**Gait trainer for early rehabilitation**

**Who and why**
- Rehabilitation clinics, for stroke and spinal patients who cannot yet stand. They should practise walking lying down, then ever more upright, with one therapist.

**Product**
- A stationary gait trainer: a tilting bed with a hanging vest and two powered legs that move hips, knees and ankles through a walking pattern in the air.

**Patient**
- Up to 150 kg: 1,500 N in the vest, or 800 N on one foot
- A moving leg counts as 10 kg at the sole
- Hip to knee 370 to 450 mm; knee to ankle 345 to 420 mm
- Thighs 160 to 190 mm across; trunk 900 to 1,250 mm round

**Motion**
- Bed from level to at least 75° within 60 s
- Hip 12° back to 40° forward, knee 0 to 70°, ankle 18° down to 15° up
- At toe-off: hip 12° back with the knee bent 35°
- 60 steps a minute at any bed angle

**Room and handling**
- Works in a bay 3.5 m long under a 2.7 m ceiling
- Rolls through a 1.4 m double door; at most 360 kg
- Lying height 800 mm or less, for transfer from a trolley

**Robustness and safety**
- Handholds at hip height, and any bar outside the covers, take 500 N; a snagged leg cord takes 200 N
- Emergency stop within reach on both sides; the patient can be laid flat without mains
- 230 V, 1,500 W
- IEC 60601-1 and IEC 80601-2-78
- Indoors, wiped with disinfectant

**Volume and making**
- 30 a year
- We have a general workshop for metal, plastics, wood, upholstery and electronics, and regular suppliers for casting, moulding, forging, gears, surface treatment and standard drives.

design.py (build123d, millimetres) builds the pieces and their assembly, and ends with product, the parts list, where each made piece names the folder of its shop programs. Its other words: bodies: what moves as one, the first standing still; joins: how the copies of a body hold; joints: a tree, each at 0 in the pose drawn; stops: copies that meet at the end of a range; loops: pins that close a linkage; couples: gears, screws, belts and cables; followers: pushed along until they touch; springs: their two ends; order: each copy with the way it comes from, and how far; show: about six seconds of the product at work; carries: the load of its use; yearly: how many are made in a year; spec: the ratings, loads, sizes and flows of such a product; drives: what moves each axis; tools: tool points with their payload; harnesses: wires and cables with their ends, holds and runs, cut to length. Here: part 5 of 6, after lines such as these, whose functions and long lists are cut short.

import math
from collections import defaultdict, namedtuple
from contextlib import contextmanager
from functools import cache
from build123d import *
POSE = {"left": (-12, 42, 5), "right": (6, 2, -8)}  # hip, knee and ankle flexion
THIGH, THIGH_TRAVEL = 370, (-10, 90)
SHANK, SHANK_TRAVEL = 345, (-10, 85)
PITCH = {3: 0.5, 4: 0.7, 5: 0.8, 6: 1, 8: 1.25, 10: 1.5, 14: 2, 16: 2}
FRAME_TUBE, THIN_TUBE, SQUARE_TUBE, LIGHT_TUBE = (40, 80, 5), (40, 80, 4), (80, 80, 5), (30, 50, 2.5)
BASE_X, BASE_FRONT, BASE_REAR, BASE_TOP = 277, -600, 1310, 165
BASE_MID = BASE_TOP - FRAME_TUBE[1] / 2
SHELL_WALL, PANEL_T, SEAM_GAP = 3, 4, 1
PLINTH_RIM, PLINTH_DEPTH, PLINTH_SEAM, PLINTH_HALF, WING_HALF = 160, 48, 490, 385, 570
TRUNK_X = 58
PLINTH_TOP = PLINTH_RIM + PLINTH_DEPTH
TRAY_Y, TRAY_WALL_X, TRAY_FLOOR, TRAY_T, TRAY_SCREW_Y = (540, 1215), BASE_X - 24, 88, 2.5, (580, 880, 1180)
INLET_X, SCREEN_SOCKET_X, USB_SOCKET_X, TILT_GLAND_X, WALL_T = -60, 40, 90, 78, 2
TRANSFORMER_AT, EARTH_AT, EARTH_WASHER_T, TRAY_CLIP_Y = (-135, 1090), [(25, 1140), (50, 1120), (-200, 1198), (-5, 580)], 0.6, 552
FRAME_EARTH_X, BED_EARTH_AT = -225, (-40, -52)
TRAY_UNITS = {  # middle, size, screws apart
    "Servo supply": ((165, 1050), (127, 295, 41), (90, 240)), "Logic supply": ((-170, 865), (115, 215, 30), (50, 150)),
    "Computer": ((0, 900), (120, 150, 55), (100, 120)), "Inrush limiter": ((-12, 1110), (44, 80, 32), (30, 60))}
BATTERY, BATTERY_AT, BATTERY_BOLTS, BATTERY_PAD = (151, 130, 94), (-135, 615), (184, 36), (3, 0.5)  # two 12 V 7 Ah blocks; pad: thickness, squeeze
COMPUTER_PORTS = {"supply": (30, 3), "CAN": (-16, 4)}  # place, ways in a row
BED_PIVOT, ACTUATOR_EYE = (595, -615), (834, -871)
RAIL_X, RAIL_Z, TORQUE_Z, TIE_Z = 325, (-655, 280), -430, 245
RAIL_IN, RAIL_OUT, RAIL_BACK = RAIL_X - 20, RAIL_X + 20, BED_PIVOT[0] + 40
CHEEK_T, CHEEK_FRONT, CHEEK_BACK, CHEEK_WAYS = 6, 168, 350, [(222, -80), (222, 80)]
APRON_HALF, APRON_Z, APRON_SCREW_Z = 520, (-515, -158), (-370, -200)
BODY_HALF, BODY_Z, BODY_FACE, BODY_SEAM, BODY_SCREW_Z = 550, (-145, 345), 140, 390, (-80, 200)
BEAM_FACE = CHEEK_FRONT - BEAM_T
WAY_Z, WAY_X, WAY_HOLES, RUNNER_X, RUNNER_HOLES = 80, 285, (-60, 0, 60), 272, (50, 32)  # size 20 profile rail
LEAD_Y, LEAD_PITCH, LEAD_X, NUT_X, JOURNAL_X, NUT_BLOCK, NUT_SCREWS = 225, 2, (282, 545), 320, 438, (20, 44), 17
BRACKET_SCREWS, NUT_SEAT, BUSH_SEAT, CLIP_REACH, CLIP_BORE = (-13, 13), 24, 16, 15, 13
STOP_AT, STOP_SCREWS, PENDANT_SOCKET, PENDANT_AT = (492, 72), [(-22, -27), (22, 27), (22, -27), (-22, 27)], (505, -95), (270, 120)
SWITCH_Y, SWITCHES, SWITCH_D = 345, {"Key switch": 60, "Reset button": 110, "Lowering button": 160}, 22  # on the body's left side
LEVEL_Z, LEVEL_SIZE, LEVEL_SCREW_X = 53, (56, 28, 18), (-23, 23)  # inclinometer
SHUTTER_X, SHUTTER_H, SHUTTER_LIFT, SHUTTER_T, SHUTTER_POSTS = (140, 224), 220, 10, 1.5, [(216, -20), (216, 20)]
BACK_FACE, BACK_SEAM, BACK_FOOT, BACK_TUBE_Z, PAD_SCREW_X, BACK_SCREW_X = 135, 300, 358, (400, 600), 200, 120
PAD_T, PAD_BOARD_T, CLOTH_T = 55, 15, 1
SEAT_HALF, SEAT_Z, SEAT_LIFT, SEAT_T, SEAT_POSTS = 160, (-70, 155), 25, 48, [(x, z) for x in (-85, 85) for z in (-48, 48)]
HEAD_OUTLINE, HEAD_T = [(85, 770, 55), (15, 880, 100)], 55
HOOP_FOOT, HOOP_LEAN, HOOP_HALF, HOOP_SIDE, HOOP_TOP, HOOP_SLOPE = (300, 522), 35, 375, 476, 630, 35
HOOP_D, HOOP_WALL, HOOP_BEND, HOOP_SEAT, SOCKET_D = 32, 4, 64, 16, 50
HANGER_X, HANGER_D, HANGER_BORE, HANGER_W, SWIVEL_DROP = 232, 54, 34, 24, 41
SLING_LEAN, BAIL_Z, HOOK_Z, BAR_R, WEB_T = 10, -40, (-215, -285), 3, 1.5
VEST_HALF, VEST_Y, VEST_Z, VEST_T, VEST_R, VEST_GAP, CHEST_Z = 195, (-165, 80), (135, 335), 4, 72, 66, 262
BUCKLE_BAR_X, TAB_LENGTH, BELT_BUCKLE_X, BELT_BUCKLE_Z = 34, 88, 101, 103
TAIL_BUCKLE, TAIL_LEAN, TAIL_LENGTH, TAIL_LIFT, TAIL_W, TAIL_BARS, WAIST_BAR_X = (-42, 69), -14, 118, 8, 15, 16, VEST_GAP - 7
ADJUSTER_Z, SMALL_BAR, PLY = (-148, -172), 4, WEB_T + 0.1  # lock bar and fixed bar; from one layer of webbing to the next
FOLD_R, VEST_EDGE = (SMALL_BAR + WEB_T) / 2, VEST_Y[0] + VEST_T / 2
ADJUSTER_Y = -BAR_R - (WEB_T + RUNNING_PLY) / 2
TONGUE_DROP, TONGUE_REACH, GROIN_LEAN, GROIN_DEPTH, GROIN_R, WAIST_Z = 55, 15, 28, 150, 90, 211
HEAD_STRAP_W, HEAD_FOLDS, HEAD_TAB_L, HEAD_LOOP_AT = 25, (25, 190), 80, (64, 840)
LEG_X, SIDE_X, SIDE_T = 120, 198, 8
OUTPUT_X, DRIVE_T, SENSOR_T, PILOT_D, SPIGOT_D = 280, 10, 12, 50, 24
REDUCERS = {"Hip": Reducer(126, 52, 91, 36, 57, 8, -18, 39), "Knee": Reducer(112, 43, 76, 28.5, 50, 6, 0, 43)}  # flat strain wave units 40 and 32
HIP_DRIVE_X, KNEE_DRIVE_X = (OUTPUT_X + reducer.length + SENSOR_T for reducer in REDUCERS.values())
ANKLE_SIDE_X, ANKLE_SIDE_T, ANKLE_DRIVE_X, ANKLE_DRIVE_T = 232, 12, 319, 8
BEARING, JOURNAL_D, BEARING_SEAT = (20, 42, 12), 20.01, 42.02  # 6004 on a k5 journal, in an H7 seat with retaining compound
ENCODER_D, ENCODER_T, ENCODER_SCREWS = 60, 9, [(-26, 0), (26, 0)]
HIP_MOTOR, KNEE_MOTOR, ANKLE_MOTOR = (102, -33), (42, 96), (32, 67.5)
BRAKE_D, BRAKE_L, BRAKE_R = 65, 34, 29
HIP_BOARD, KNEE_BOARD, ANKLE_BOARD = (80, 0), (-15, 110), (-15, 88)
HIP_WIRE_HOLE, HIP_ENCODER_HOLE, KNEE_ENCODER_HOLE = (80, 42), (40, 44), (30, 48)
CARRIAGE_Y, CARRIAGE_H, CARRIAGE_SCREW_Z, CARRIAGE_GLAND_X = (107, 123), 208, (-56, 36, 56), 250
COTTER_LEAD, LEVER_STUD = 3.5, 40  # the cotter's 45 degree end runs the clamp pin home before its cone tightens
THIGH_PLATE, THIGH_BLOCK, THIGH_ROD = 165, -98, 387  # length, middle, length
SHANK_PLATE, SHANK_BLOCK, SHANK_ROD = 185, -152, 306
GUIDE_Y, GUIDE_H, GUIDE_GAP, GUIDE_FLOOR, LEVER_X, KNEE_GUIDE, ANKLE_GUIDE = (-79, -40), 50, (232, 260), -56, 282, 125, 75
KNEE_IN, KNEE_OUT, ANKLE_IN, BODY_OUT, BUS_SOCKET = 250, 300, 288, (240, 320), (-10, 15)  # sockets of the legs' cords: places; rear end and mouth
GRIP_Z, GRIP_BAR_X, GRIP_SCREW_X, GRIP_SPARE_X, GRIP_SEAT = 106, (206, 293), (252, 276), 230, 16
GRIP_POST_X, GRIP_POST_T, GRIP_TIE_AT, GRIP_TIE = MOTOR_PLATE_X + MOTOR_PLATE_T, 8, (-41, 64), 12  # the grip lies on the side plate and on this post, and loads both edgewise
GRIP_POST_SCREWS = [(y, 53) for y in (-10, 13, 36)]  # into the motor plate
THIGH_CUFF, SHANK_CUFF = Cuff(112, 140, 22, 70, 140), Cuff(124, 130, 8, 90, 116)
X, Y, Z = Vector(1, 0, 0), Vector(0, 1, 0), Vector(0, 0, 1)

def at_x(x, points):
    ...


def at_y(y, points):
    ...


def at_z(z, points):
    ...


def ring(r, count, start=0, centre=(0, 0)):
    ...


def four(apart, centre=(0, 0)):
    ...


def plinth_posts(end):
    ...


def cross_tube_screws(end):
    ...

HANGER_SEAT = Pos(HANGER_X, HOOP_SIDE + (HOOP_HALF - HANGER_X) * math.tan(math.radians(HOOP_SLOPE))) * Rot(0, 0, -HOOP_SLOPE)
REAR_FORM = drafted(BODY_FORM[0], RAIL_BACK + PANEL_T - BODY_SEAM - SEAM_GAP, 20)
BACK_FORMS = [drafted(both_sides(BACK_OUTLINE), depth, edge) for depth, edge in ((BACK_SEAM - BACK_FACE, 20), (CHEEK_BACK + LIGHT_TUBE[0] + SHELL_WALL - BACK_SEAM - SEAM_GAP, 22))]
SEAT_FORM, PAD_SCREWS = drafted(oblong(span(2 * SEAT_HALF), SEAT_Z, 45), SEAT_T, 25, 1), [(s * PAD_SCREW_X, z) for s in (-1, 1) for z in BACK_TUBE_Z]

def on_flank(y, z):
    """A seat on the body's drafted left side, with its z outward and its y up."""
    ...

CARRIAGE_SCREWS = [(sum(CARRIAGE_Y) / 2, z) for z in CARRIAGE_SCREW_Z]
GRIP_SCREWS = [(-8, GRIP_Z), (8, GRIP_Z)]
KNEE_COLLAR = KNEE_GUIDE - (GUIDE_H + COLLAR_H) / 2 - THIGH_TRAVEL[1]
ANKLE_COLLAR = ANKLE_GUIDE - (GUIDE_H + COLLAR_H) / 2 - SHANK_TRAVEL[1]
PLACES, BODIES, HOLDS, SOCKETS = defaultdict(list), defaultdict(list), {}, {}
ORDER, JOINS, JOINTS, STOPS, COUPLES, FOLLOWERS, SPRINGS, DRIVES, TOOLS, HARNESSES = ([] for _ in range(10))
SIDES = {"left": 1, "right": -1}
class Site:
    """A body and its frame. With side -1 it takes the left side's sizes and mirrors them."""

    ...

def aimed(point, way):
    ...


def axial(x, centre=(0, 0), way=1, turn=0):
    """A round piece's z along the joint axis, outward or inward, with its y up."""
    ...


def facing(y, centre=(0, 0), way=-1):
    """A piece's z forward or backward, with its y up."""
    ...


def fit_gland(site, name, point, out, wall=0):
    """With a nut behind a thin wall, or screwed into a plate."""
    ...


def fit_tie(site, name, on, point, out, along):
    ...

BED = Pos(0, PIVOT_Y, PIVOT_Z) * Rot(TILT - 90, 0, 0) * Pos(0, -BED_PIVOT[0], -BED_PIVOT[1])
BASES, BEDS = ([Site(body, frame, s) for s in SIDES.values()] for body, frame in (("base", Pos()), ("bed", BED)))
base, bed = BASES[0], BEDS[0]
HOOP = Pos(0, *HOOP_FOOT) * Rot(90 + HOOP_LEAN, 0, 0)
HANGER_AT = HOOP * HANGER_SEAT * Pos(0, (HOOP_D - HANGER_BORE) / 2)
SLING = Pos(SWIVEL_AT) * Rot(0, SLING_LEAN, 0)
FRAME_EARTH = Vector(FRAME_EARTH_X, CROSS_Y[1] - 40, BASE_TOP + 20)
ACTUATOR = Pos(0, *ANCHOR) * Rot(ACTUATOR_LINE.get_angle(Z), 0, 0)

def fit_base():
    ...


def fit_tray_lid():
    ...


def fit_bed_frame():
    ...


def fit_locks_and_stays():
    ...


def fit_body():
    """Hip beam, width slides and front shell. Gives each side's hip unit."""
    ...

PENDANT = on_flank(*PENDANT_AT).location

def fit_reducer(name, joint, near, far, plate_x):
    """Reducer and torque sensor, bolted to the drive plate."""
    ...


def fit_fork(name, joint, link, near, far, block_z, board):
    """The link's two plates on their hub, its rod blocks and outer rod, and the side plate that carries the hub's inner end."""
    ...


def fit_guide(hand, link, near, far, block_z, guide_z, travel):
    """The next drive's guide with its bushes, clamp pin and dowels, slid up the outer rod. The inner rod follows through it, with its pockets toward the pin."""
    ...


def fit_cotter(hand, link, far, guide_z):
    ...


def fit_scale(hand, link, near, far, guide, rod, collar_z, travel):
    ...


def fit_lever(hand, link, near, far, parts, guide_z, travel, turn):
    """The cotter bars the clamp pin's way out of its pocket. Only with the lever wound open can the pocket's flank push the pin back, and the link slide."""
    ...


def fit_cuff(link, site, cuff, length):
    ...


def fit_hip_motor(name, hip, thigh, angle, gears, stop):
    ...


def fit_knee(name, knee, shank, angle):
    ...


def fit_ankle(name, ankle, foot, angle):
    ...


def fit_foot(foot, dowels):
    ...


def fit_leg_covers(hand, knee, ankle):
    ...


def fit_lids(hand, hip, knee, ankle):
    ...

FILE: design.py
def fit_grip(hip):
    with hip.group(f"{hip.body} grip", Z, 70):
        hip.put("Grip bar", Pos(0, 0, GRIP_Z), None, flip=True)
        rod = hip.put("Grip rod", axial(GRIP_SCREW_X[0] - 10, (0, GRIP_Z), turn=90), X)
        hip.screws("Button screw M5x20", [(x, -15, GRIP_Z) for x in GRIP_SCREW_X], -Y)
        hip.put("Hand grip", axial(GRIP_BAR_X[1] + 1, (0, GRIP_Z)), X, 120, joins=("glue", rod))
        hip.put("Grip post", Pos(GRIP_POST_X + GRIP_POST_T / 2, 0, 0), X, 20)
        hip.put("Grip tie", Pos(0, *GRIP_TIE_AT), -Y, flip=True)
        hip.screws("Button screw M5x20", at_x(GRIP_POST_X + GRIP_POST_T, [GRIP_TIE_AT]), X)
    hip.screws("Cap screw M6x20", at_x(SIDE_X, GRIP_SCREWS), -X)
    hip.screws("Button screw M5x20", at_x(SIDE_X, [GRIP_TIE_AT]), -X)
    hip.screws("Cap screw M5x16", at_x(GRIP_POST_X + GRIP_POST_T, GRIP_POST_SCREWS), X)
    body = Site("bed", BED, hip.side)
    body.step([body.copy(piece, facing(BODY_FACE, STOP_AT)) for piece in ("Stop box", "Stop button")], -Y)
    body.screws("Button screw M4x12", [(STOP_AT[0] + u, BODY_FACE + SHELL_WALL, STOP_AT[1] + v) for u, v in STOP_SCREWS], Y)


def fit_leg(hand, hip):
    """One leg, built on the bench and bolted to its carriage. Gives the knee and ankle units."""
    side, (hip_angle, knee_angle, ankle_angle) = hip.side, POSE[hand]
    thigh = Site(f"{hand} thigh", BED * Rot(-hip_angle, 0, 0), side)
    knee = Site(f"{hand} knee unit", thigh.frame * Pos(0, 0, -THIGH), side)
    shank = Site(f"{hand} shank", knee.frame * Rot(knee_angle, 0, 0), side)
    ankle = Site(f"{hand} ankle unit", shank.frame * Pos(0, 0, -SHANK), side)
    foot = Site(f"{hand} foot", ankle.frame * Rot(-ankle_angle, 0, 0), side)
    with hip.group(f"{hand} carriage", -Y):
        carriage = hip.put("Carriage", Pos(), None, flip=True)
        fit_gland(hip, "carriage", (CARRIAGE_GLAND_X, CARRIAGE_Y[1], 0), Y)
        hip.screws(f"Standoff M5x{SHUTTER_LIFT}", at_y(CARRIAGE_Y[1], SHUTTER_POSTS), Y)
        hip.put("Shutter", Pos(0, CARRIAGE_Y[1] + SHUTTER_LIFT + SHUTTER_T), Y, flip=True)
        hip.screws("Button screw M5x8", at_y(CARRIAGE_Y[1] + SHUTTER_LIFT + SHUTTER_T, SHUTTER_POSTS), Y)
        for name, z in (("motor", 26), ("encoder", 47)):
            fit_tie(hip, f"{name} tie", carriage, (300, CARRIAGE_Y[0], z), -Y, X)
    hip.screws("Cap screw M5x16", at_y(CARRIAGE_Y[0] + 5.5, [p for z in (-WAY_Z, WAY_Z) for p in four(RUNNER_HOLES, (RUNNER_X, z))]), -Y)
    hip.screws("Cap screw M6x20", [(NUT_X, CARRIAGE_Y[0] + 6.5, z) for z in BRACKET_SCREWS], -Y)
    with hip.group(f"{hand} leg", -Y, 200):
        gears = fit_reducer(f"{hand} hip", "Hip", hip, thigh, HIP_DRIVE_X)
        stop = fit_fork(f"{hand} hip", "Hip", "Thigh", hip, thigh, THIGH_BLOCK, HIP_BOARD)
        knee_guide, thigh_rod, knee_pin = fit_guide(hand, "thigh", thigh, knee, THIGH_BLOCK, KNEE_GUIDE, THIGH_TRAVEL)
        fit_scale(hand, "thigh", thigh, knee, knee_guide, thigh_rod, KNEE_COLLAR, THIGH_TRAVEL)
        fit_knee(f"{hand} knee", knee, shank, knee_angle)
        ankle_guide, shank_rod, ankle_pin = fit_guide(hand, "shank", shank, ankle, SHANK_BLOCK, ANKLE_GUIDE, SHANK_TRAVEL)
        dowels = fit_ankle(f"{hand} ankle", ankle, foot, ankle_angle)
        fit_foot(foot, dowels)
        fit_leg_covers(hand, knee, ankle)
        fit_cuff("Thigh", thigh, THIGH_CUFF, THIGH_PLATE)
        fit_cuff("Shank", shank, SHANK_CUFF, SHANK_PLATE)
    hip.screws("Cap screw M8x25", at_x(HIP_DRIVE_X + DRIVE_T, CARRIAGE_SCREWS), X)
    hip.screws("Cap screw M8x20", at_x(SIDE_X, CARRIAGE_SCREWS), -X)
    fit_hip_motor(f"{hand} hip", hip, thigh, hip_angle, gears, stop)
    knee_cotter, ankle_cotter = fit_cotter(hand, "thigh", knee, KNEE_GUIDE), fit_cotter(hand, "shank", ankle, ANKLE_GUIDE)
    knee_lid, ankle_lid = fit_lids(hand, hip, knee, ankle)
    fit_scale(hand, "shank", shank, ankle, ankle_guide, shank_rod, ANKLE_COLLAR, SHANK_TRAVEL)
    fit_lever(hand, "thigh", thigh, knee, (thigh_rod, knee_pin, knee_cotter, knee_lid), KNEE_GUIDE, THIGH_TRAVEL, 0)
    fit_lever(hand, "shank", shank, ankle, (shank_rod, ankle_pin, ankle_cotter, ankle_lid), ANKLE_GUIDE, SHANK_TRAVEL, 45)
    fit_grip(hip)
    return knee, ankle


def fit_cushion(name, screws, back):
    board = bed.put(f"{name} board", facing(back), None)
    JOINS.extend([nut, board, "press"] for nut in bed.screws("Tee nut M6", at_y(back - PAD_BOARD_T, screws), -Y))  # by prongs that aren't drawn
    foam = bed.put(f"{name} foam", facing(back), -Y, joins=("glue", board))
    return bed.put(f"{name} cover", facing(back), -Y, joins=("glue", board, foam))


def fit_backrest():
    bed.put("Back front shell", facing(BACK_SEAM), -Y, 200)
    with bed.group("seat pad", -Y, 300):
        fit_cushion("Seat", SEAT_POSTS, BEAM_FACE - SEAT_LIFT)
        bed.screws(f"Standoff M6x{SEAT_LIFT}", at_y(BEAM_FACE - SEAT_LIFT, SEAT_POSTS), Y)
    bed.screws("Cap screw M6x25", at_y(CHEEK_FRONT, SEAT_POSTS), Y)
    with bed.group("back pad", -Y):
        pad = fit_cushion("Pad", PAD_SCREWS, BACK_FACE)
    bed.screws("Cap screw M6x20", at_y(CHEEK_FRONT - LIGHT_TUBE[0] + LIGHT_TUBE[2], PAD_SCREWS), Y, LIGHT_TUBE[0])
    with bed.group("head pad", -Y):
        seat = facing(BACK_FACE - PAD_T)
        backing = bed.put("Head backing", seat, None, joins=("glue", pad))  # by hook-and-loop tape, so that it can be set to the head
        bed.put("Head foam", seat, -Y, joins=("glue", backing))
        cover = bed.put("Head cover", seat, -Y, joins=("sew", backing))
        for s in BEDS:
            s.put("Head loop", Pos(*at_y(BACK_FACE - PAD_T - HEAD_T, [HEAD_LOOP_AT])), -Y, joins=("sew", cover))
    up = Plane(HANGER_AT).y_dir
    with bed.group("hoop", Plane(HOOP).y_dir):
        hoop = bed.put("Hoop", HOOP, None)
        for s in BEDS:
            s.put("Hanger collar", HANGER_AT * Rot(0, 90, 0) * Pos(0, 0, -HANGER_W / 2), None, along=hoop)
            s.put("Hanger knob", aimed(HANGER_AT.position + up * (HANGER_D / 2), up), up, 20)
    for s in BEDS:
        s.screws("Cap screw M8x55", [(HOOP_HALF + 26, *HOOP_FOOT)], X)
        s.step([s.copy("Swivel stud", aimed(HANGER_AT.position - up * (HANGER_D / 2), -up)), s.copy("Swivel bail", SLING)], -up, 30)
        parked = HOOP * HANGER_SEAT * Pos(-26, 0) * Rot(200, 0, 0)
        strap = s.put("Head strap", parked, None, joins=("tie", hoop), in_place="threaded")
        s.put("Head hook tab", parked * Pos(0, HEAD_FOLDS[1] - 5 - HEAD_TAB_L / 2, HOOP_D / 2 + 2 * PLY - WEB_T), Plane(parked).x_dir, 30, joins=("sew", strap))


def fit_tongue(site, seat, swivel, way):
    """seat: its lock bar. Gives the blade and the lock."""
    parts = [site.copy("Buckle tongue", seat * Pos(0, 0, TONGUE_REACH) * Rot(0, swivel, 0)), site.copy("Tongue lock", seat)]
    site.step(parts, way, 30)
    return parts


def fit_belt_buckle(seat):
    parts = [bed.copy(part, seat) for part in ("Belt buckle", "Belt buckle button")]
    bed.step(parts, -Y)
    return parts[0]


def fit_webbing(site, piece, place, cloth, bar, flip=False):
    """Sewn to a piece of cloth, and led round a bar."""
    strap = site.put(piece, place, None, flip=flip, joins=("sew", *cloth), in_place="threaded")
    JOINS.append([strap, bar, "tie"])
    return strap


def fit_waist(left_wing, right_wing):
    """The tail strap's buckle closes the waist on the tongue that hangs in the tab."""
    _, eye = fit_tongue(bed, Pos(WAIST_BAR_X, VEST_EDGE, WAIST_Z) * Rot(0, -90, 0), -60, -Y)
    fit_webbing(bed, "Waist tab", Pos(0, 0, WAIST_Z), [left_wing], eye)
    tail = Pos(TAIL_BUCKLE[0], VEST_EDGE - TAIL_LIFT, TAIL_BUCKLE[1]) * Rot(0, TAIL_LEAN, 0)
    adjuster = bed.put("Tail adjuster", tail * Pos(0, 0, TAIL_LENGTH), -Y)
    fit_webbing(bed, "Tail tab", tail * Pos(0, 0, TAIL_LENGTH + TAIL_BARS), [right_wing], adjuster)
    bed.put("Tail strap", tail, None, joins=("tie", adjuster, fit_belt_buckle(tail)), in_place="threaded")


def fit_vest():
    hooks = []
    with bed.group("vest", -Y, 500):
        vest = bed.put("Vest", Pos(), None)
        flap = bed.put("Seat flap", Pos(), -Y, 20, joins=("sew", vest))
        bed.put("Vest hook tab", Pos(), Z, 200, joins=("sew", vest))
        wings = [s.put("Vest wing", Pos(0, 0, sum(VEST_Z) / 2), Z, 220, flip=True) for s in BEDS]
        TOOLS.append({"on": vest, "at": bed.point(0, 0, sum(VEST_Z) / 2), "payload_kg": 130})  # a 150 kg patient, less what rides on the feet
        chest = [bed.copy(part, Pos(0, VEST_EDGE, CHEST_Z)) for part in ("Chest buckle", "Chest buckle button")]
        bed.step(chest, -Y)
        groin = Pos(BELT_BUCKLE_X, VEST_EDGE, BELT_BUCKLE_Z - TONGUE_DROP) * Rot(0, GROIN_LEAN, 0) * Pos(0, 0, -TONGUE_REACH)
        for s, wing in zip(BEDS, wings):
            keeper = s.put("Strap keeper", Pos(VEST_GAP - 4, VEST_EDGE, CHEST_Z) * Rot(0, 0, 90), -Y)
            JOINS.append([fit_webbing(s, "Chest strap", Pos(0, 0, CHEST_Z), [wing], chest[0], flip=True), keeper, "linked"])
            belt = Pos(s.side * BELT_BUCKLE_X, VEST_EDGE, BELT_BUCKLE_Z)
            buckle = fit_belt_buckle(belt)
            fit_webbing(bed, "Vest strap", belt, [wing], buckle)
            blade, lock = fit_tongue(s, groin, -GROIN_LEAN, -Z)
            JOINS.append([blade, buckle, "snap"])
            strap = fit_webbing(s, "Groin strap", groin, [flap], lock)
            s.put("Groin pad", groin, Plane(groin).z_dir, 20, joins=("sew", strap))
            hooks.append(s.put("Snap hook", SLING, -Y))
            fit_webbing(s, "Shoulder strap", SLING, [vest, wing], hooks[-1])
        fit_waist(*wings)
    for k, (s, hook) in enumerate(zip(BEDS, hooks), 1):
        adjuster = s.put("Strap adjuster", SLING * Pos(0, ADJUSTER_Y, ADJUSTER_Z[0]), -Y)
        s.put("Hanging strap", SLING, None, joins=("tie", adjuster, hook, f"Swivel bail-{k}"), in_place="threaded")


def fit_rear_covers():
    for k, z in enumerate(BACK_TUBE_Z, 1):  # drawn without the bulge that setting raises behind the wall
        nuts = bed.screws("Rivet nut M5", [(s * BACK_SCREW_X, CHEEK_BACK + LIGHT_TUBE[0], z) for s in (-1, 1)], Y)
        JOINS.extend([nut, f"Back tube-{2 * k}", "crimp"] for nut in nuts)
    for piece, turn, way in (("Front apron", 0, -1), ("Rear apron", 180, 1)):
        bed.put(piece, Pos(0, BED_PIVOT[0]) * Rot(0, 0, turn), Y * way, 45)
        bed.screws("Button screw M5x10", [(s * RAIL_X, BED_PIVOT[0] + way * (40 + PANEL_T), z) for s in (-1, 1) for z in APRON_SCREW_Z], Y * way)
    for piece, seam, form, x, rows in (("Body rear shell", BODY_SEAM, REAR_FORM, RAIL_X, BODY_SCREW_Z), ("Back rear shell", BACK_SEAM, BACK_FORMS[1], BACK_SCREW_X, BACK_TUBE_Z)):
        bed.put(piece, facing(seam + SEAM_GAP, way=1), Y, 240)
        bed.screws("Button screw M5x12", [(s * x, seam + SEAM_GAP + form[2], z) for s in (-1, 1) for z in rows], Y)
    fit_tray_lid()
    fit_locks_and_stays()
    base.screws("Standoff M5x40", at_z(BASE_TOP, plinth_posts(1)), Z)
    for hand, s in SIDES.items():
        base.put(f"Rear base cover {hand}", Pos(0, 0, PLINTH_RIM), [Z * 2, X * 36 * s, Z * 70, Y * 900])
    base.screws("Button screw M5x10", at_z(PLINTH_TOP, plinth_posts(1) + cross_tube_screws(1)), Z)


fit_base()
fit_bed_frame()
HIPS = dict(zip(SIDES, fit_body()))
LEGS = {hand: fit_leg(hand, hip) for hand, hip in HIPS.items()}
fit_gland(bed, "pendant gland", *at_y(BODY_FACE, [PENDANT_SOCKET]), -Y, SHELL_WALL)
fit_backrest()
fit_vest()
fit_rear_covers()


# ---- Pin orders of the plugs
BUS_PINS = ["+48V", "+48V", "+24V", "ENABLE", "GND", "GND", "CANH", "CANL"]
MOTOR_PINS = ["U", "V", "W", "GND", "ENABLE", "BRAKE"]
MOTOR_ENCODER_PINS, JOINT_ENCODER_PINS = (["+5V", "GND", *(f"{which}_{line}" for line in ("CLK_P", "CLK_N", "DATA_P", "DATA_N"))] for which in ("MOTOR", "JOINT"))
TORQUE_PINS = ["+5V", "BRIDGE_P", "BRIDGE_N", "GND"]
TRUNK_POWER_PINS = ["+48V", "+48V", "+24V", "GND", "GND", "GND"]
TRUNK_SIGNAL_PINS = ["ENABLE", "ENABLE", "GND", "GND", "+24V_KEY", "FEED", "STOP_A", "STOP_B", "RESET", "RESCUE"]  # ten ways, so that no bus plug fits
CAN_PINS = [f"{wire}_{line}" for line in ("LEFT", "RIGHT", "AUX") for wire in ("CANH", "CANL")] + ["GND"]  # three pairs and their screen
STOP_PINS = {"left": ["FEED", "LINK_A", "GND", "LINK_B"], "right": ["LINK_A", "STOP_A", "LINK_B", "STOP_B"]}
SWITCH_PINS = ["+24V_KEY", "FEED", "FEED", "RESET", "FEED", "RESCUE"]
PENDANT_PINS = ["+24V_AUX", "GND", "CANH_AUX", "CANL_AUX"]  # the inclinometer's too
COMPUTER_PINS = ["+24V_PC", "ENABLE", "READY", "GND", "RAISE", "LOWER"]


def branch_pins(hand, fuse):
    """A bus plug on the bed board, behind its own fuse and on its leg's CAN line."""
    return [f"{net}_{fuse}" if net == "+48V" else f"{net}_{hand.upper()}" if "CAN" in net else net for net in BUS_PINS]


# ---- Wiring
# 230 V, 6.5 A: fused inlet with switch -> inrush limiter -> isolating transformer -> both supplies. Earth goes to a stud of its own on the tray, and from further studs to both supplies, the base frame and the hip beam.
# 48 V, 21 A: servo supply -> power board (15 A fuse, DC contactors K6 and K7 in series) -> trunk -> bed board (10 A a branch) -> each hip; each knee, and on to its ankle.
# 24 V, 21 A: logic supply, backed by the battery -> power board -> tilt actuator (15 A fuse, the second poles of K6 and K7, reversing relays K4 and K5).
# The key switch (1 A fuse; bed board J10) feeds the stop circuit and relay K10, behind which lie computer (2 A), brakes and logic (5 A) and coils (1 A): switched off, nothing drains the battery.
# Each of the six servos hangs on the drive module of its own joint board (J3; 15 A, 30 A peak), and its brake between ENABLE and that board's switches Q1 and Q2 (J3).
# Motor encoder: J4. Joint encoder: J5. Torque sensor of hip and knee: J6 and the amplifier U1.
# CAN runs at 500 kbit/s on three twisted pairs from the computer: left leg, right leg, and pendant with inclinometer (bed board J9, J11).
# Each is a line with 120 ohm at both ends: in the computer, and on the ankle's board (JP1) or in the pendant. The longest stub, to a hip, is 0.5 m.
# Both stop buttons lie in series on two channels (bed board J7, J8; trunk). Channel A drops K1 and K6, channel B drops K2 and K7:
# either cuts the 48 V, the tilt drive in both directions and ENABLE (24 V, 3 A fuse) at once. ENABLE feeds all six brake coils, so they close whatever the drives do.
# The reset button restarts through K3, only if all four have opened, and charges the drives through a resistor first.
# The lowering button lays the bed flat while it is held (K8, K9), without the computer; the stop buttons cut it too.
LENGTHS = {  # free lengths of each harness, in the order of its runs; left and right are alike unless named
    "hip motor encoder": [105, 150], "hip torque sensor": [150], "hip motor": [95, 80, 60, 75], "left hip joint encoder": [170], "right hip joint encoder": [185],
    "knee motor encoder": [85], "knee torque sensor": [125], "knee motor": [80], "left knee joint encoder": [165], "right knee joint encoder": [185],
    "ankle motor encoder": [90], "ankle motor": [55], "left ankle joint encoder": [125], "right ankle joint encoder": [150],
    "hip bus": [110, 215, 130], "leg feed": [165, 205], "knee inlet": [95], "knee outlet": [135], "ankle inlet": [85], "knee cord": [600], "ankle cord": [520],
    "left stop": [145, 110, 150, 160, 185, 135, 115, 100, 115], "right stop": [145, 110, 150, 160], "pendant": [445, 190, 640], "inclinometer": [55],
    "trunk": [125, 120, 115, 105, 75, 85, 135, 185, 110, 85, 795, 640], "mains": [115, 50, 60], "primary": [60], "isolated mains": [95, 135, 130, 70, 175, 140, 140], "frame earth": [110],
    "48 V": [135], "24 V": [400], "battery": [95], "computer": [130], "screen": [180, 140, 180, 135], "tilt": [200, 140, 140, 140, 140, 290, 160],
}
COLOURS = {"+48V": "red", "+24V": "orange", "+24V_AUX": "orange", "+24V_PC": "orange", "+5V": "red", "GND": "black", "CANH": "yellow", "CANL": "green", "CANH_AUX": "yellow", "CANL_AUX": "green", "ENABLE": "violet",
           "U": "brown", "V": "grey", "W": "white", "BRAKE": "blue"}
SPARE_COLOURS = ["brown", "white", "blue", "grey", "pink", "violet"]


def strands(pins, start, end, size, amps=0.1, only=None):
    """One wire from each pin to the pin of the same number."""
    return [[net, f"{start}.{k}", f"{end}.{k}", f"{size} {COLOURS.get(net.split('>')[-1], SPARE_COLOURS[k % 6])}", amps] for k, net in enumerate(pins, 1) if not only or k in only]


def socket(board, reference, **more):
    return {"board": board, "ref": reference, "keyed": "by a label and the length of its lead", **more}


def terminal(site, on, at, out, by="lead", row=X, **more):
    return {"on": on, "by": by, "at": site.point(at), "out": site.way(out), "row": site.way(row), **more}


def rim_lead(site, on, x, r, angle):
    (y, z), = ring(1, 1, angle)
    return terminal(site, on, (x, r * y, r * z), (0, y, z), row=(0, -z, y))

def harness(site, name, after, ends, runs, wires, cover=None, **more):
    """Runs name their ends and holds, with points in the site's frame between them."""
    lengths, holds, laid = iter(LENGTHS.get(name) or LENGTHS.get(name.removeprefix("left ").removeprefix("right "), ())), {}, []
    for run in runs:
        via, words = [], run.pop() if isinstance(run[-1], dict) else {"cover": cover} if cover else {}
        for k, stop in enumerate(run, 1):
            if isinstance(stop, str):
                via += [stop] + [next(lengths, 0) for _ in run[k:k + 1]]
                holds.update({} if stop in ends else {stop: HOLDS[stop, site.side]})
            else:
                via.append(stop if isinstance(stop, Vector) else site.point(stop))
        laid.append({"via": via, **words})
    HARNESSES.append({"name": name, "after": after, "ends": ends, "holds": holds, "runs": laid, "wires": wires, **more})


def wire_joint(site, hand, joint, after, leads):
    """The short leads of one drive to its board, whose small plugs go in on the bench. leads: name -> end, points from the board outward."""
    board = joint_board(hand, joint)
    for name, reference, pins in (("motor encoder", "J4", MOTOR_ENCODER_PINS), ("joint encoder", "J5", JOINT_ENCODER_PINS), ("torque sensor", "J6", TORQUE_PINS)):
        if name in leads:
            end, *points = leads[name]
            harness(site, f"{hand} {joint} {name}", after, {"plug": socket(board, reference, after=f"@{hand} {joint} side plate"), "unit": end}, [["plug", *points, "unit"]],
                    strands(pins, "plug", "unit", "AWG28 PTFE"), "twisted")
    units = [name for name in ("motor", "brake") if name in leads]
    size, amps = {"hip": ("AWG16 PTFE", 10), "knee": ("AWG16 PTFE", 10), "ankle": ("AWG18 PTFE", 3)}[joint]
    wires = strands(MOTOR_PINS, "plug", "motor", size, amps, (1, 2, 3))
    wires += strands(MOTOR_PINS, "plug", "motor", size, only=[4]) + strands(MOTOR_PINS, "plug", units[-1], "AWG22 PTFE", 0.45, (5, 6))
    runs = [["plug"] * (name == "motor") + [*leads[name][1:], name] for name in units]  # a separate brake's lead branches off on the way
    plug = socket(board, "J3", fitted_in_place=joint == "hip", amps=13)  # Mini-Fit Plus HCS contacts
    harness(site, f"{hand} {joint} motor", after, {"plug": plug, **{name: leads[name][0] for name in units}}, runs, wires, "twisted")


def joint_board(hand, joint):
    return f"Joint board-{3 * list(SIDES).index(hand) + ('hip', 'knee', 'ankle').index(joint) + 1}"


def cable(kind, d, start, end, pins, first=1):
    """One core from each pin to the pin of the same number."""
    cores = [[net, str(k), str(k), COLOURS.get(net.split(">")[-1], SPARE_COLOURS[k % 6]), 0.1] for k, net in enumerate(pins, 1) if k >= first]
    return {"kind": kind, "d": d, "from": start, "to": end, "cores": cores}


def wire_bus(site, name, laid, start, end, run, start_pins=BUS_PINS):
    pins = [net if net == other else f"{other}>{net}" for other, net in zip(start_pins, BUS_PINS)]
    wires = strands(pins, "from", "to", "AWG20 flex", 4.7, (1, 2, 5, 6)) + strands(pins, "from", "to", "AWG22 flex", 0.7, (3, 4))
    harness(site, name, laid, {"from": start, "to": end}, [["from", *run, "to"]], wires, "braid", cables=[cable("2x0.14 twisted pair robot cable", 3, "from", "to", pins, 7)])


def socket_lead(name, side):
    site, piece, point, out = SOCKETS[name, side]
    return terminal(site, piece, point + out * BUS_SOCKET[0], -out)


def cord_plug(name, side):
    site, piece, point, out = SOCKETS[name, side]
    return terminal(site, piece, point + out * BUS_SOCKET[1], out, "M17 8", keyed="all carry the same bus, pin for pin")


def wire_leg(hand, k, hip, knee, ankle):
    servo, first = f"Hip servo-{k}", 3 * k - 2
    top, hole = HIP_MOTOR[1] + 30, (HIP_DRIVE_X + DRIVE_T / 2, *HIP_WIRE_HOLE)
    HOLDS["brake fork", hip.side] = {"at": hip.point(371, 80, 38), "along": hip.way(X)}
    wire_joint(hip, hand, "hip", f"Hip brake-{k}", {
        "motor": (terminal(hip, servo, (395, 85, top), Z, row=Y), (262, 76, -8), "motor tie", (hole[0], 83, 37), "brake fork"),
        "brake": (rim_lead(hip, f"Hip brake-{k}", 397, BRAKE_D / 2, 40), "brake fork", (390, 60, 44)),
        "motor encoder": (terminal(hip, servo, (395, 119, top), Z, "JST GH 6", Y), (250, 74, 30), "encoder tie", (hole[0], 85, 48), (381, 110, 42)),
        "joint encoder": (rim_lead(hip, f"Encoder-{first}", SIDE_X - 4.5, ENCODER_D / 2, 48), (240, 96, 34), (250, 88, 56), (228, 48, 52), (SIDE_X + 4, *HIP_ENCODER_HOLE)),
        "torque sensor": (rim_lead(hip, f"Hip torque sensor-{k}", HIP_DRIVE_X - 6, REDUCERS["Hip"].d / 2, -25), (260, 88, -44), (322, 86, -42))})
    servo = f"Knee servo-{k}"
    wire_joint(knee, hand, "knee", f"@{hand} knee side plate", {
        "motor": (terminal(knee, servo, (290, KNEE_MOTOR[0] - 30, KNEE_MOTOR[1]), -Y), (275, -18, 90)),
        "motor encoder": (terminal(knee, servo, (258, KNEE_MOTOR[0] - 30, KNEE_MOTOR[1] + 12), -Y), (245, -24, 120)),
        "joint encoder": (rim_lead(knee, f"Encoder-{first + 1}", SIDE_X - 4.5, ENCODER_D / 2, 58), (238, 2, 118), (236, 4, 62), (218, 26, 54), (SIDE_X + 4, *KNEE_ENCODER_HOLE)),
        "torque sensor": (rim_lead(knee, f"Knee torque sensor-{k}", KNEE_DRIVE_X - 6, REDUCERS["Knee"].d / 2, 100), (260, -10, 68), (315, -12, 72))})
    servo = f"Ankle servo-{k}"
    wire_joint(ankle, hand, "ankle", f"@{hand} ankle side plate", {
        "motor": (terminal(ankle, servo, (300, ANKLE_MOTOR[0] - 20, ANKLE_MOTOR[1]), -Y), (294, -14, 67)),
        "motor encoder": (terminal(ankle, servo, (290, ANKLE_MOTOR[0], ANKLE_MOTOR[1] + 20), Z), (278, -14, 104), (290, 18, 104)),
        "joint encoder": (rim_lead(ankle, f"Encoder-{first + 2}", ANKLE_SIDE_X + ANKLE_SIDE_T + 4.5, ENCODER_D / 2, 35), (270, 2, 98), (268, 5, 50), (260, 30, 34))})
    body, side = BEDS[k - 1], hip.side
    wire_bus(hip, f"{hand} hip bus", f"Hip brake-{k}", socket("Bed board-1", f"J{2 * k + 1}", fitted_in_place=True), socket(joint_board(hand, "hip"), "J1"),
             [(66, 218, 8), "hip tie", (200, 215, 5), "carriage", (256, 88, 4), (272, 82, 30)], branch_pins(hand, 2 * k - 1))
    wire_bus(body, f"{hand} leg feed", "@body front", socket("Bed board-1", f"J{2 * k + 2}"), socket_lead("body", side), [(70, 228, -50), "knee tie", (225, 270, -80)], branch_pins(hand, 2 * k))
    wire_bus(knee, f"{hand} knee inlet", f"@{knee.body} sockets", socket_lead("knee in", side), socket(joint_board(hand, "knee"), "J2"), [(250, 10, 142)])
    wire_bus(knee, f"{hand} knee outlet", f"@{knee.body} sockets", socket(joint_board(hand, "knee"), "J1"), socket_lead("knee out", side), [(268, -12, 153), (296, 20, 146)])
    wire_bus(ankle, f"{hand} ankle inlet", f"@{ankle.body} sockets", socket_lead("ankle in", side), socket(joint_board(hand, "ankle"), "J1"), [(294, 10, 124)])
    wire_bus(knee, f"{hand} ankle cord", f"Ankle cover {hand}-1", cord_plug("knee out", side), cord_plug("ankle in", side), [(305, 215, 85), ankle.point(300, 190, 160)])
    wire_bus(knee, f"{hand} knee cord", f"Hip brake-{k}", cord_plug("body", side), cord_plug("knee in", side), [body.point(240, 320, -370), (245, 190, 20)])


def wire_stop(hand, k, switches):
    """The left button's harness also serves the key switch and the two push buttons."""
    body = BEDS[k - 1]
    ends = {"plug": socket("Bed board-1", f"J{k + 6}"), "box": terminal(body, f"Stop box-{k}", at_y(BODY_FACE, [STOP_AT])[0], Y)}
    runs = [["plug", (70, 215, 60), "inner stop tie", "middle stop tie", (RAIL_IN, *CHEEK_WAYS[1]), "outer stop tie", (480, 190, 80), "box"]]
    wires = strands(STOP_PINS[hand], "plug", "box", "AWG24")
    if switches:
        HOLDS["switch fork", 1] = {"at": body.point(440, 310, 110), "along": body.way(Vector(1, 2, 0).normalized())}
        ends["switches"] = socket("Bed board-1", "J10")
        runs += [["switches", (60, 230, 66), "inner stop tie"], ["outer stop tie", "switch fork"]]
    for n, (name, z) in enumerate(switches.items()):
        back = on_flank(SWITCH_Y, z).offset(-34)
        ends[name] = terminal(body, f"{name}-1", back.origin, -back.z_dir, "screw", Z, pitch=7)
        runs.append(["switch fork", name])
        wires += [[SWITCH_PINS[2 * n + j], f"switches.{2 * n + j + 1}", f"{name}.{j + 1}", f"AWG24 {SPARE_COLOURS[2 * n + j]}", 0.2] for j in (0, 1)]
    harness(body, f"{hand} stop", f"Stop box-{k}", ends, runs, wires, "sleeve")


def stud(k, out):
    return terminal(base, f"Earth screw-{k + 1}", (*EARTH_AT[k], TRAY_FLOOR + EARTH_WASHER_T), out, "ring M5", Z)


def computer_port(name):
    ((x, y), size, _), (along, ways) = TRAY_UNITS["Computer"], COMPUTER_PORTS[name]
    return terminal(base, "Computer-1", (x + along, y - size[1] / 2, TRAY_FLOOR + 25), -Y, f"Micro-Fit 2x{ways}")


def wire_bed():
    harness(bed, "pendant", HOLDS["pendant gland", 1]["by"], {"plug": socket("Bed board-1", "J9", fitted_in_place=True), "pendant": terminal(bed, "Pendant-1", (PENDANT * Pos(0, -85, 14)).position, -Z)},
            [["plug", (50, 245, 15), (230, 255, -50), (RAIL_IN, *CHEEK_WAYS[0]), "pendant tie", (490, 195, -95), "pendant gland", (540, 70, -130), (590, 150, -260), (580, 270, -120), "pendant"]],
            [], "white spiral", cables=[cable("white 4x0.25 twisted pair flex cable", 4.8, "plug", "pendant", PENDANT_PINS)])
    harness(bed, "inclinometer", "Inclinometer-1", {"plug": socket("Bed board-1", "J11"), "unit": terminal(bed, "Inclinometer-1", (0, CHEEK_FRONT + LEVEL_SIZE[2], LEVEL_Z), Y)},
            [["plug", "unit"]], strands(PENDANT_PINS, "plug", "unit", "AWG26"), "twisted")
    HOLDS["board fork", 1] = {"at": base.point(110, 585, 140), "along": Vector(-1, -1, -0.4).normalized()}
    HOLDS["bed fork", 1] = {"at": bed.point(20, 262, -50), "along": bed.way(Vector(-0.3, -1, 0.4).normalized())}
    wires = strands(TRUNK_POWER_PINS, "power", "bed power", "AWG16 flex", 7, (1, 2, 4, 5, 6)) + strands(TRUNK_POWER_PINS, "power", "bed power", "AWG18 flex", 1.5, [3])
    wires += strands(TRUNK_SIGNAL_PINS, "signals", "bed signals", "AWG22 flex", 1.1, (1, 2)) + strands(TRUNK_SIGNAL_PINS, "signals", "bed signals", "AWG24 flex", only=range(3, 11))
    harness(base, "trunk", "@hip beam", {"power": socket("Power board-1", "J1"), "signals": socket("Power board-1", "J2"), "bed power": socket("Bed board-1", "J1"), "bed signals": socket("Bed board-1", "J2"),
                                         "CAN": computer_port("CAN"), "bed CAN": socket("Bed board-1", "J12"),
                                         "earth": stud(3, X), "bed earth": terminal(bed, "Earth screw-6", *at_y(CHEEK_FRONT + EARTH_WASHER_T, [BED_EARTH_AT]), X, "ring M5", Y)},
            [["earth", "board fork"], ["bed fork", "bed earth"], ["power", "board fork"], ["signals", "board fork"], ["bed fork", "bed power"], ["bed fork", "bed signals"],
             ["CAN", "CAN tie", (10, 606, 102), (52, 590, 100), "tray clip"], ["bed fork", "bed CAN"],
             ["board fork", "tray clip", (58, 400, 160), (58, 380, 330), (58, 400, 560), "tube clip", bed.point(TRUNK_X, 600, -300), bed.point(TRUNK_X, 560, -150), bed.point(50, 400, -85), "bed fork", {"cover": "braid"}]],
            wires + [["PE", "earth.1", "bed earth.1", "1.5 mm2 flex green-yellow"]], cables=[cable("6x0.14 screened twisted pair robot cable", 5, "CAN", "bed CAN", CAN_PINS)])


def pair(plus, start, end, size, amps):
    return [[plus, f"{start}.2", f"{end}.2", f"{size} red", amps], ["GND", f"{start}.1", f"{end}.1", f"{size} black", amps]]


def wire_base():
    def screws(unit, x, end=-1):
        (middle, y), size, _ = TRAY_UNITS[unit]
        return terminal(base, f"{unit}-1", (middle + x, y + end * size[1] / 2, TRAY_FLOOR + 14), Y * end, "ferrule", pitch=9)

    def winding(angle):
        (x, y), = ring(1, 1, angle)
        return terminal(base, "Isolating transformer-1", (TRANSFORMER_AT[0] + 95 * x, TRANSFORMER_AT[1] + 95 * y, TRAY_FLOOR + 30), (x, y, 0), row=Z)

    def mains(start, end, net, amps):
        return [[f"{net}L", f"{start}.1", f"{end}.1", "1.0 mm2 brown 600 V", amps], [f"{net}N", f"{start}.2", f"{end}.2", "1.0 mm2 blue 600 V", amps]]

    earth = "1.5 mm2 green-yellow"
    harness(base, "mains", "Mains inlet-1", {"inlet": terminal(base, "Mains inlet-1", (INLET_X, BASE_REAR - 22, BASE_MID), -Y, "spade 6.3", pitch=11), "limiter": screws("Inrush limiter", 10, 1), "earth": stud(0, Y)},
            [["inlet", "inlet tie", "limiter"], ["inlet tie", "earth"]], mains("inlet", "limiter", "", 6.5) + [["PE", "inlet.3", "earth.1", earth]])
    harness(base, "primary", "Power board-1", {"limiter": screws("Inrush limiter", -10, 1), "primary": winding(45)}, [["limiter", "primary"]], mains("limiter", "primary", "PRIMARY_", 6.5))
    harness(base, "isolated mains", "Power board-1", {"secondary": winding(-20), "earth": stud(1, -Y), "servo": screws("Servo supply", -40), "logic": screws("Logic supply", 40)},
            [["secondary", "mains tie", "servo tie", (95, 865, 100), "servo"], ["earth", "mains tie"], ["mains tie", (-50, 992, 100), "middle tie", "logic tie", (-100, 725, 100), "logic"]],
            mains("secondary", "servo", "ISO_", 4.5) + mains("secondary", "logic", "ISO_", 2.5) + [["PE", "earth.1", f"{unit}.3", earth] for unit in ("servo", "logic")])
    frame = terminal(base, "Earth screw-5", FRAME_EARTH - Y * EARTH_WASHER_T, -Z, "ring M5", -Y)
    harness(base, "frame earth", "Earth screw-5", {"tray": stud(2, Vector(-1, 1, 0).normalized()), "frame": frame}, [["tray", "frame"]], [["PE", "tray.1", "frame.1", earth]])
    harness(base, "48 V", "Power board-1", {"supply": screws("Servo supply", 30), "board": socket("Power board-1", "X1")}, [["supply", "board"]], pair("+48V_IN", "supply", "board", "2.5 mm2", 15))
    harness(base, "24 V", "Power board-1", {"supply": screws("Logic supply", 0), "board": socket("Power board-1", "X2")}, [["supply", (-140, 710, 122), (-20, 800, 112), "board"]], pair("+24V_IN", "supply", "board", "2.5 mm2", 15))
    harness(base, "battery", "Power board-1", {"supply": screws("Logic supply", -35), "battery": terminal(base, "Battery-1", (BATTERY_AT[0] - 60, BATTERY_AT[1] + BATTERY[1] / 2, TRAY_FLOOR + 60), Y)}, [["supply", "battery"]], pair("BATTERY", "supply", "battery", "2.5 mm2", 15))
    harness(base, "computer", "Power board-1", {"board": socket("Power board-1", "J3"), "computer": computer_port("supply")},
            [["board", (55, 765, 145), "computer"]], strands(COMPUTER_PINS, "board", "computer", "AWG22", 1.1, (1, 4)) + strands(COMPUTER_PINS, "board", "computer", "AWG22", only=(2, 3, 5, 6)), "twisted")
    (x, y), size, _ = TRAY_UNITS["Computer"]
    ends = {"HDMI port": terminal(base, "Computer-1", (x + 30, y + size[1] / 2, TRAY_FLOOR + 25), Y, "HDMI"), "HDMI socket": terminal(base, "Screen socket-1", (SCREEN_SOCKET_X, BASE_REAR - 18, BASE_MID), -Y),
            "USB port": terminal(base, "Computer-1", (x + 50, y + size[1] / 2, TRAY_FLOOR + 12), Y, "USB-A"), "USB socket": terminal(base, "USB socket-1", (USB_SOCKET_X, BASE_REAR - 18, BASE_MID), -Y)}
    harness(base, "screen", "USB socket-1", ends, [[f"{kind} port", "screen tie", f"{kind} socket"] for kind in ("HDMI", "USB")], [],  # video and touch of the therapist's console
            cables=[{"kind": f"{kind} cable", "d": d, "from": f"{kind} port", "to": f"{kind} socket"} for kind, d in (("HDMI", 5), ("USB", 4))])
    actuator = Site("tilt actuator", ACTUATOR)
    harness(base, "tilt", "Tilt actuator-1", {"board": socket("Power board-1", "X3"), "motor": terminal(actuator, "Tilt actuator-1", (33, 30, 60), X, row=Y)},
            [["board", (150, 572, 105), (215, 578, 135), *(f"tilt {k} tie" for k in range(1, 6)), (190, 1245, 125), (95, 1270, 135), "tilt gland", (85, 1235, 285), "motor"]],
            [[net, f"board.{k}", f"motor.{k}", f"2.5 mm2 flex {colour}", 13] for k, net, colour in ((1, "TILT_A", "brown"), (2, "TILT_B", "blue"))], "sleeve")


for number, hand in enumerate(SIDES, 1):
    wire_leg(hand, number, HIPS[hand], *LEGS[hand])
    wire_stop(hand, number, SWITCHES if hand == "left" else {})
wire_bed()
wire_base()

# ---- Pieces
def made(material, finish, *names):
    return {name: {"folder": name.lower().replace(" ", "_"), "material": material, "finish": finish} for name in names}


def bought(name, material, finish, grams, *threads, **more):
    return {"bought": name, "material": material, "finish": finish, "grams": grams, **({"threads": sum(threads, [])} if threads else {}), **more}


def thread(d, points, way, length, male=False, pitch=None):
    return [{"male": male, "d": d, "pitch": pitch or PITCH[d], "from": p, "to": Vector(p) + way * length} for p in points]


CREAM, GREY, BLACK, STEEL, ALU, INOX = "#efecd9 paint", "#55585c paint", "black plastic", "mild steel S235", "aluminium 6061-T6", "stainless steel 304"
ORIGIN = [(0, 0, 0)]
PIECES = {
    **made(STEEL, CREAM, "Base rail", "Front cross tube", "Rear cross tube", "Deck bearer", "Deck stub", "Deck rib", "Upright", "Upright cap", "Gusset", "Castor plate", "Rear castor plate", "Anchor lug", "Lock plate",
           "Inlet panel", "Bulkhead", "Lid ledge", "Bed rail", "Torque tube", "Tie tube", "Cheek", "Beam tube", "Back tube", "Outrigger"),
    **made("structural steel S355", CREAM, "Tilt lever", "Tilt pin", "Hoop socket"),
    **made("galvanised steel DX51D", "zinc steel", "Electrical tray", "Battery cradle", "Battery strap", "Pendant dock"),
    **made(STEEL, "zinc steel", "Nut plate"),
    **made("brass C360", "brass", "Cotter"),
    **made("alloy steel 42CrMo4", "blackened steel", "Clamp pin"),
    **made(INOX, "polished stainless steel", "Stay", "Stay sleeve", "Stay foot sleeve", "Side bar left", "Side bar right", "Hoop", "Hanger collar", "Grip rod",
           *(f"{link} scale {hand}" for link in ("Thigh", "Shank") for hand in SIDES)),
    **made("ABS V0", "#efecd9 plastic", "Front base cover", "Rear base cover left", "Rear base cover right", "Tower cover", "Tower panel",
           "Body front shell", "Body rear shell", "Back front shell", "Back rear shell", "Front apron", "Rear apron"),
    **made(ALU, "black anodised aluminium", "Hip beam", "Carriage", "Thigh web", "Shank spacer"),
    **made(ALU, "dark grey anodised aluminium", "Hip side plate", "Grip post"),
    **made(ALU, "anodised aluminium", "Nut bracket", "Screw bearing", "Hip drive plate", "Hip motor plate", "Knee drive plate", "Knee side plate", "Ankle drive plate", "Ankle side plate",
           "Inner thigh plate", "Outer thigh plate", "Inner shank plate", "Outer shank plate", "Outer rod block", "Inner rod block", "Knee guide left", "Knee guide right", "Ankle guide",
           "Stop collar", "Grip bar", "Grip tie", "Cuff bracket", "Knee socket bar", "Ankle socket bar"),
    **made("aluminium 7075-T6", "anodised aluminium", "Foot arm"),
    **made("aluminium 7075-T6", "dark grey anodised aluminium", "Hip hub", "Knee hub"),
    **made("aluminium 5052-H32", "anodised aluminium", "Foot tray"),
    **made("aluminium 5052-H32", "black anodised aluminium", "Thigh cuff", "Shank cuff", "Shutter"),
    **made("aluminium 5052-H32", "aluminium", "Tray lid"),
    **made("alloy steel 42CrMo4", "nickel", "Ankle shaft", "Stop pin", "Ankle stop pin"),  # all 42CrMo4 is bought quenched and tempered
    **made("alloy steel 42CrMo4", "chrome", "Outer thigh rod", "Inner thigh rod", "Outer shank rod", "Inner shank rod"),
    **made("PA12", GREY, "Hip cap", "Ankle guard", *(f"{cover} {hand}" for cover in ("Hip cover", "Knee cover", "Knee lid", "Ankle cover", "Ankle lid") for hand in SIDES)),
    **made("PA12", "white plastic", "Hip belt guard", "Knee belt guard"),
    **made("ABS", BLACK, "Heel cup"),
    **made("foam", "black foam", "Thigh liner", "Shank liner", "Pad foam", "Seat foam", "Head foam", "Lid seal", "Seam strip"),
    **made("fabric", "black fabric", "Groin strap", "Groin pad", *(f"{place} {what}" for place in ("Head", "Thigh", "Shank", "Instep", "Toe") for what in ("strap", "hook tab"))),
    **made("fabric", "#c4c3c0 fabric", "Vest", "Vest wing", "Vest hook tab", "Shoulder strap"),
    **made("fabric", "#e4e3dc fabric", "Hanging strap", "Chest strap", "Vest strap", "Tail strap", "Tail tab", "Waist tab"),
    **made("fabric", "#77766f fabric", "Seat flap", "Head cover", "Head backing", "Head loop"),
    **made("leather", "#3b4a68 leather", "Pad cover", "Seat cover"),  # vinyl leather
    **made("plywood", "plywood", "Pad board", "Seat board", "Well board", "Ledge plank"),
    **made("rubber", "black rubber", "Tread", "Battery pad"),
    **made("FR4", "green", "Power board", "Bed board", "Joint board"),
    "Bearing outer ring": {"bought": "BEARING 6004"}, "Bearing inner ring": {"bought": "BEARING 6004"},
    "Washer M14": {"bought": "ISO7089 M14"}, "Lock nut M10": {"bought": "ISO7040 M10"}, "Earth screw": {"bought": "ISO4762 M5x12"},
    "Washer M6": {"bought": "ISO7089 M6"}, "Washer M8": {"bought": "ISO7089 M8"}, "Washer M10": {"bought": "ISO7089 M10"}, "Lock nut M5": {"bought": "ISO7040 M5"}, "Jam nut M16": {"bought": "ISO4035 M16"},
    "Weld nut M16": bought("hexagon weld nut DIN 929 M16, unplated", STEEL, CREAM, 28, thread(16, ORIGIN, Z, 13)),
    "Rivet nut M5": bought("knurled blind rivet nut M5, flush head, for a 7 mm hole", STEEL, "zinc steel", 1.5, thread(5, [(0, 0, -3)], -Z, 7)),
    "Dowel bush": bought("hollow alignment dowel 8 m6 x 6.4 x 12, hardened", "steel C45", "blackened steel", 1.7),
    "Foot dowel": bought("coiled spring pin 8 x 20, heavy duty, ISO 8748", "spring steel", "blackened steel", 6),
    **{f"Large washer M{d}": bought(f"large washer ISO 7093 M{d}", INOX, "stainless steel", grams) for d, grams in ((4, 0.8), (5, 1.5), (6, 3))},
    "Slide bush": bought("flanged composite bush 18x20x12, flange 26, steel with PTFE lining", STEEL, "grey steel", 7),
    "Stop buffer": bought("polyurethane buffer ring 22 x 11.5 x 16, 90 Shore A", "TPU", "black rubber", 5),
    "Lock washer M4": bought("wedge-locking washer pair DIN 25201 M4, 4.4 x 7.6 x 1.8", "spring steel", "zinc steel", 0.4),
    "Earth lock washer": bought("serrated lock washer DIN 6798 A 5.3", "spring steel", "zinc steel", 0.3),
    **{f"Tube plug {size}": bought(f"ribbed tube end plug {size}, polyethylene", "HDPE", finish, grams) for size, finish, grams in (
        ("80x40x4", BLACK, 16), ("80x40x5", BLACK, 16), ("50x30", BLACK, 8), ("30x20", BLACK, 3), ("70x40", "white plastic", 14), ("25", "white plastic", 3))},
    "Circlip": bought("shaft circlip DIN 471 12 x 1, groove 11.5 x 1.1", "spring steel", "blackened spring steel", 0.5, flexible=True),
    "Clevis circlip": bought("shaft circlip DIN 471 16 x 1, groove 15.2 x 1.1", "spring steel", "blackened spring steel", 0.8, flexible=True),
    "Clevis shim": bought("shim rings DIN 988 16 x 22, a stack of 0.5 to 3.5", STEEL, "bright steel", 3),
    "Clevis pin": bought("high-tensile clevis pin 16 x 64 with circlip groove, quenched and tempered", "alloy steel 42CrMo4", "zinc steel", 118),
    "Bus socket": bought("M17 panel socket, 8 poles, with leads, M16 x 1.5 mounting thread", "brass C360", "nickel", 28, thread(16, ORIGIN, -Z, -BUS_SOCKET[0], True, 1.5)),
    **{piece: bought(f"panel {kind}, 1 NO, 24 V 2 A, screw terminals", "PA6", finish, 28, thread(SWITCH_D, ORIGIN, -Z, 20, True, 1)) for piece, kind, finish in zip(
        SWITCHES, ("key switch 22 mm, 2 positions, maintained", "push button 22 mm, momentary, blue", "push button 22 mm, momentary, black"), ("chrome", "#2a5caa plastic", BLACK))},
    "Switch nut": bought("panel lock nut M22 x 1, nylon", "PA6", BLACK, 1.5, thread(SWITCH_D, ORIGIN, Z, 5, pitch=1)),
    "Inclinometer": bought("single-axis inclinometer, 360 degrees, 0.1 degree, CANopen, 24 V 0.5 W", ALU, "black paint", 50),
    "Tee nut M6": bought("tee nut M6 x 12, four prongs, steel", STEEL, "zinc steel", 4.5, thread(6, [(0, 0, 1.3)], -Z, 12)),
    "Cable gland": bought("cable gland M16 x 1.5, cable 4.5 to 10 mm, nylon", "PA6", BLACK, 6, thread(16, ORIGIN, -Z, 9, True, 1.5)),
    "Cable clip": bought("cushioned loom clamp for 13 mm, M5", STEEL, "black rubber", 9),
    "Tie mount": bought("self-adhesive cable tie mount 19 x 19", "PA6", BLACK, 1),
    "Grommet": bought("snap-in cable bushing for a 22 mm hole in 6 mm plate, nylon", "PA6", BLACK, 2),
    "Gland nut": bought("gland lock nut M16 x 1.5, nylon", "PA6", BLACK, 1, thread(16, ORIGIN, Z, 5, pitch=1.5)),
    "Cuff knob": bought("star knob 32, M8x70 steel stud", STEEL, BLACK, 40, thread(8, [(0, 0, -40)], -Z, 30, True)),
    "Hanger knob": bought("star knob 32, M8x16 stud", "PA6", BLACK, 18, thread(8, ORIGIN, -Z, 16, True)),
    "Clamping lever": bought(f"adjustable clamping lever M8 x {LEVER_STUD}, lever 63 mm, 10 mm collar, zinc", "zinc", "black paint", 88, thread(8, ORIGIN, -Z, LEVER_STUD, True)),
    "Cotter spring": bought("compression spring DIN 2098 0.8 x 10 x 20, ends ground, 1.2 N/mm, 20 mm free", "spring steel", "bright steel", 0.7),
    "Hand grip": bought("rubber hand grip 28 x 95, open at both ends, for a 16 mm bar", "rubber", "black rubber", 48),
    "Flanged bush": bought("flanged sintered bronze bush 12 x 16 x 22", "sintered bronze", "bronze", 17),
    "Shaft collar": bought("shaft collar 12 x 22 x 12", STEEL, "zinc steel", 24, thread(4, [(0, 6, 6)], Y, 5)),
    "Pendant": bought("six-key hand pendant 24 V with CAN and cord", "ABS", "#c9cbcc plastic", 220),
    "Snap hook": bought("locking snap hook with two 50 mm webbing bars, 15 kN", "aluminium 7075-T6", "#2f8fa6 anodised aluminium", 45),
    "Strap adjuster": bought("cam buckle for 50 mm webbing, black steel, 5 kN", STEEL, "black paint", 40),
    "Tail adjuster": bought("cam buckle for 15 mm webbing, black steel, 1.5 kN", STEEL, "black paint", 12),
    **{piece: bought(f"welded rectangular webbing loop {width}, 4 mm stainless wire", INOX, finish, grams) for piece, width, finish, grams in (
        ("Thigh strap loop", 55, "chrome", 17), ("Shank strap loop", 75, "black paint", 21), ("Foot strap loop", 50, "black paint", 16), ("Strap keeper", 38, "black paint", 11))},
    "Pendant magnet": {"bought": "MAGNET 40x8"},
    "Levelling foot": bought("levelling foot M16 x 150, base 80, 800 kg", STEEL, "zinc steel", 330, thread(16, [(0, 0, 35)], Z, 150, True)),
    "Isolating transformer": bought("medical toroidal isolating transformer 230 V 1500 VA with thermal fuse, potted centre", "copper", BLACK, 12500, thread(8, ORIGIN, Z, 22)),
    "Battery": bought("sealed lead battery pack 24 V 7 Ah, two 12 V blocks in a shrink sleeve, with leads and 15 A fuse", "ABS", BLACK, 4600),
    "Mains inlet": bought("IEC appliance inlet with filter, switch and time-lag 8 A fuse, C14, snap-in, 2 mm", "PA6", BLACK, 45),
    "Screen socket": bought("HDMI panel socket with lead, 22 mm, snap-in", "PA6", BLACK, 15),
    "USB socket": bought("USB-A panel socket with lead, 22 mm, snap-in", "PA6", BLACK, 15),
}
UNITS = {  # units sold in one piece, of which a part moves or differs in colour
    "absolute hollow-shaft encoder 60 x 9, bore 20, 18 bit, BiSS-C, 5 V": [
        ("Encoder", ALU, BLACK, 42), ("Encoder rotor", STEEL, "blackened steel", 20, thread(3, [(0, -JOURNAL_D / 2, ENCODER_T / 2)], -Y, 4.9))],
    "power-off holding brake 2.4 N m, 24 V 10 W, D bore 8, 65 x 34": [("Hip brake", STEEL, "zinc steel", 570), ("Hip brake disc", ALU, "blackened steel", 25)],
    "profile rail and carriage 20, long, 176 long, 21.2 kN": [
        ("Profile rail", "bearing steel 100Cr6", "ground steel", 390), ("Runner block", "bearing steel 100Cr6", "ground steel", 390, thread(5, at_z(30, four(RUNNER_HOLES)), -Z, 7))],
    "trapezoidal lead screw Tr16x2 with flanged bronze nut, self-locking, end machined": [("Lead screw", "steel C45", "bright steel", 330), ("Lead nut", "phosphor bronze", "bronze", 110)],
    "emergency stop station 76 x 80, 40 mm head, 2 NC, guard ring": [
        ("Stop box", "ABS", "#e8b21a plastic", 150, thread(4, at_z(0, STOP_SCREWS), Z, 10)), ("Stop button", "PA6", "#e2372c plastic", 25)],
    "swivel webbing eye M8 for 50 mm webbing, 5 kN": [("Swivel stud", INOX, "chrome", 24, thread(8, ORIGIN, -Z, 10, True)), ("Swivel bail", INOX, "chrome", 48)],
    "quick-release chest buckle with two cam locks for 38 mm webbing, closed": [("Chest buckle", "acetal (POM)", BLACK, 25), ("Chest buckle button", "acetal (POM)", "#d8283a plastic", 1)],
    "swivel buckle tongue with cam lock for 38 mm webbing, 5 kN": [("Buckle tongue", "steel C45", "black paint", 12), ("Tongue lock", "steel C45", "black paint", 26)],
    "push-button belt buckle 38 with steel latch, 5 kN": [("Belt buckle", "PA6", BLACK, 45), ("Belt buckle button", "PA6", "#d8283a plastic", 5)],
    "hospital bed castor 125 with total lock, top plate, 200 kg": [("Castor fork", STEEL, "zinc steel", 887), ("Castor wheel", "PA6", "grey plastic", 358)],
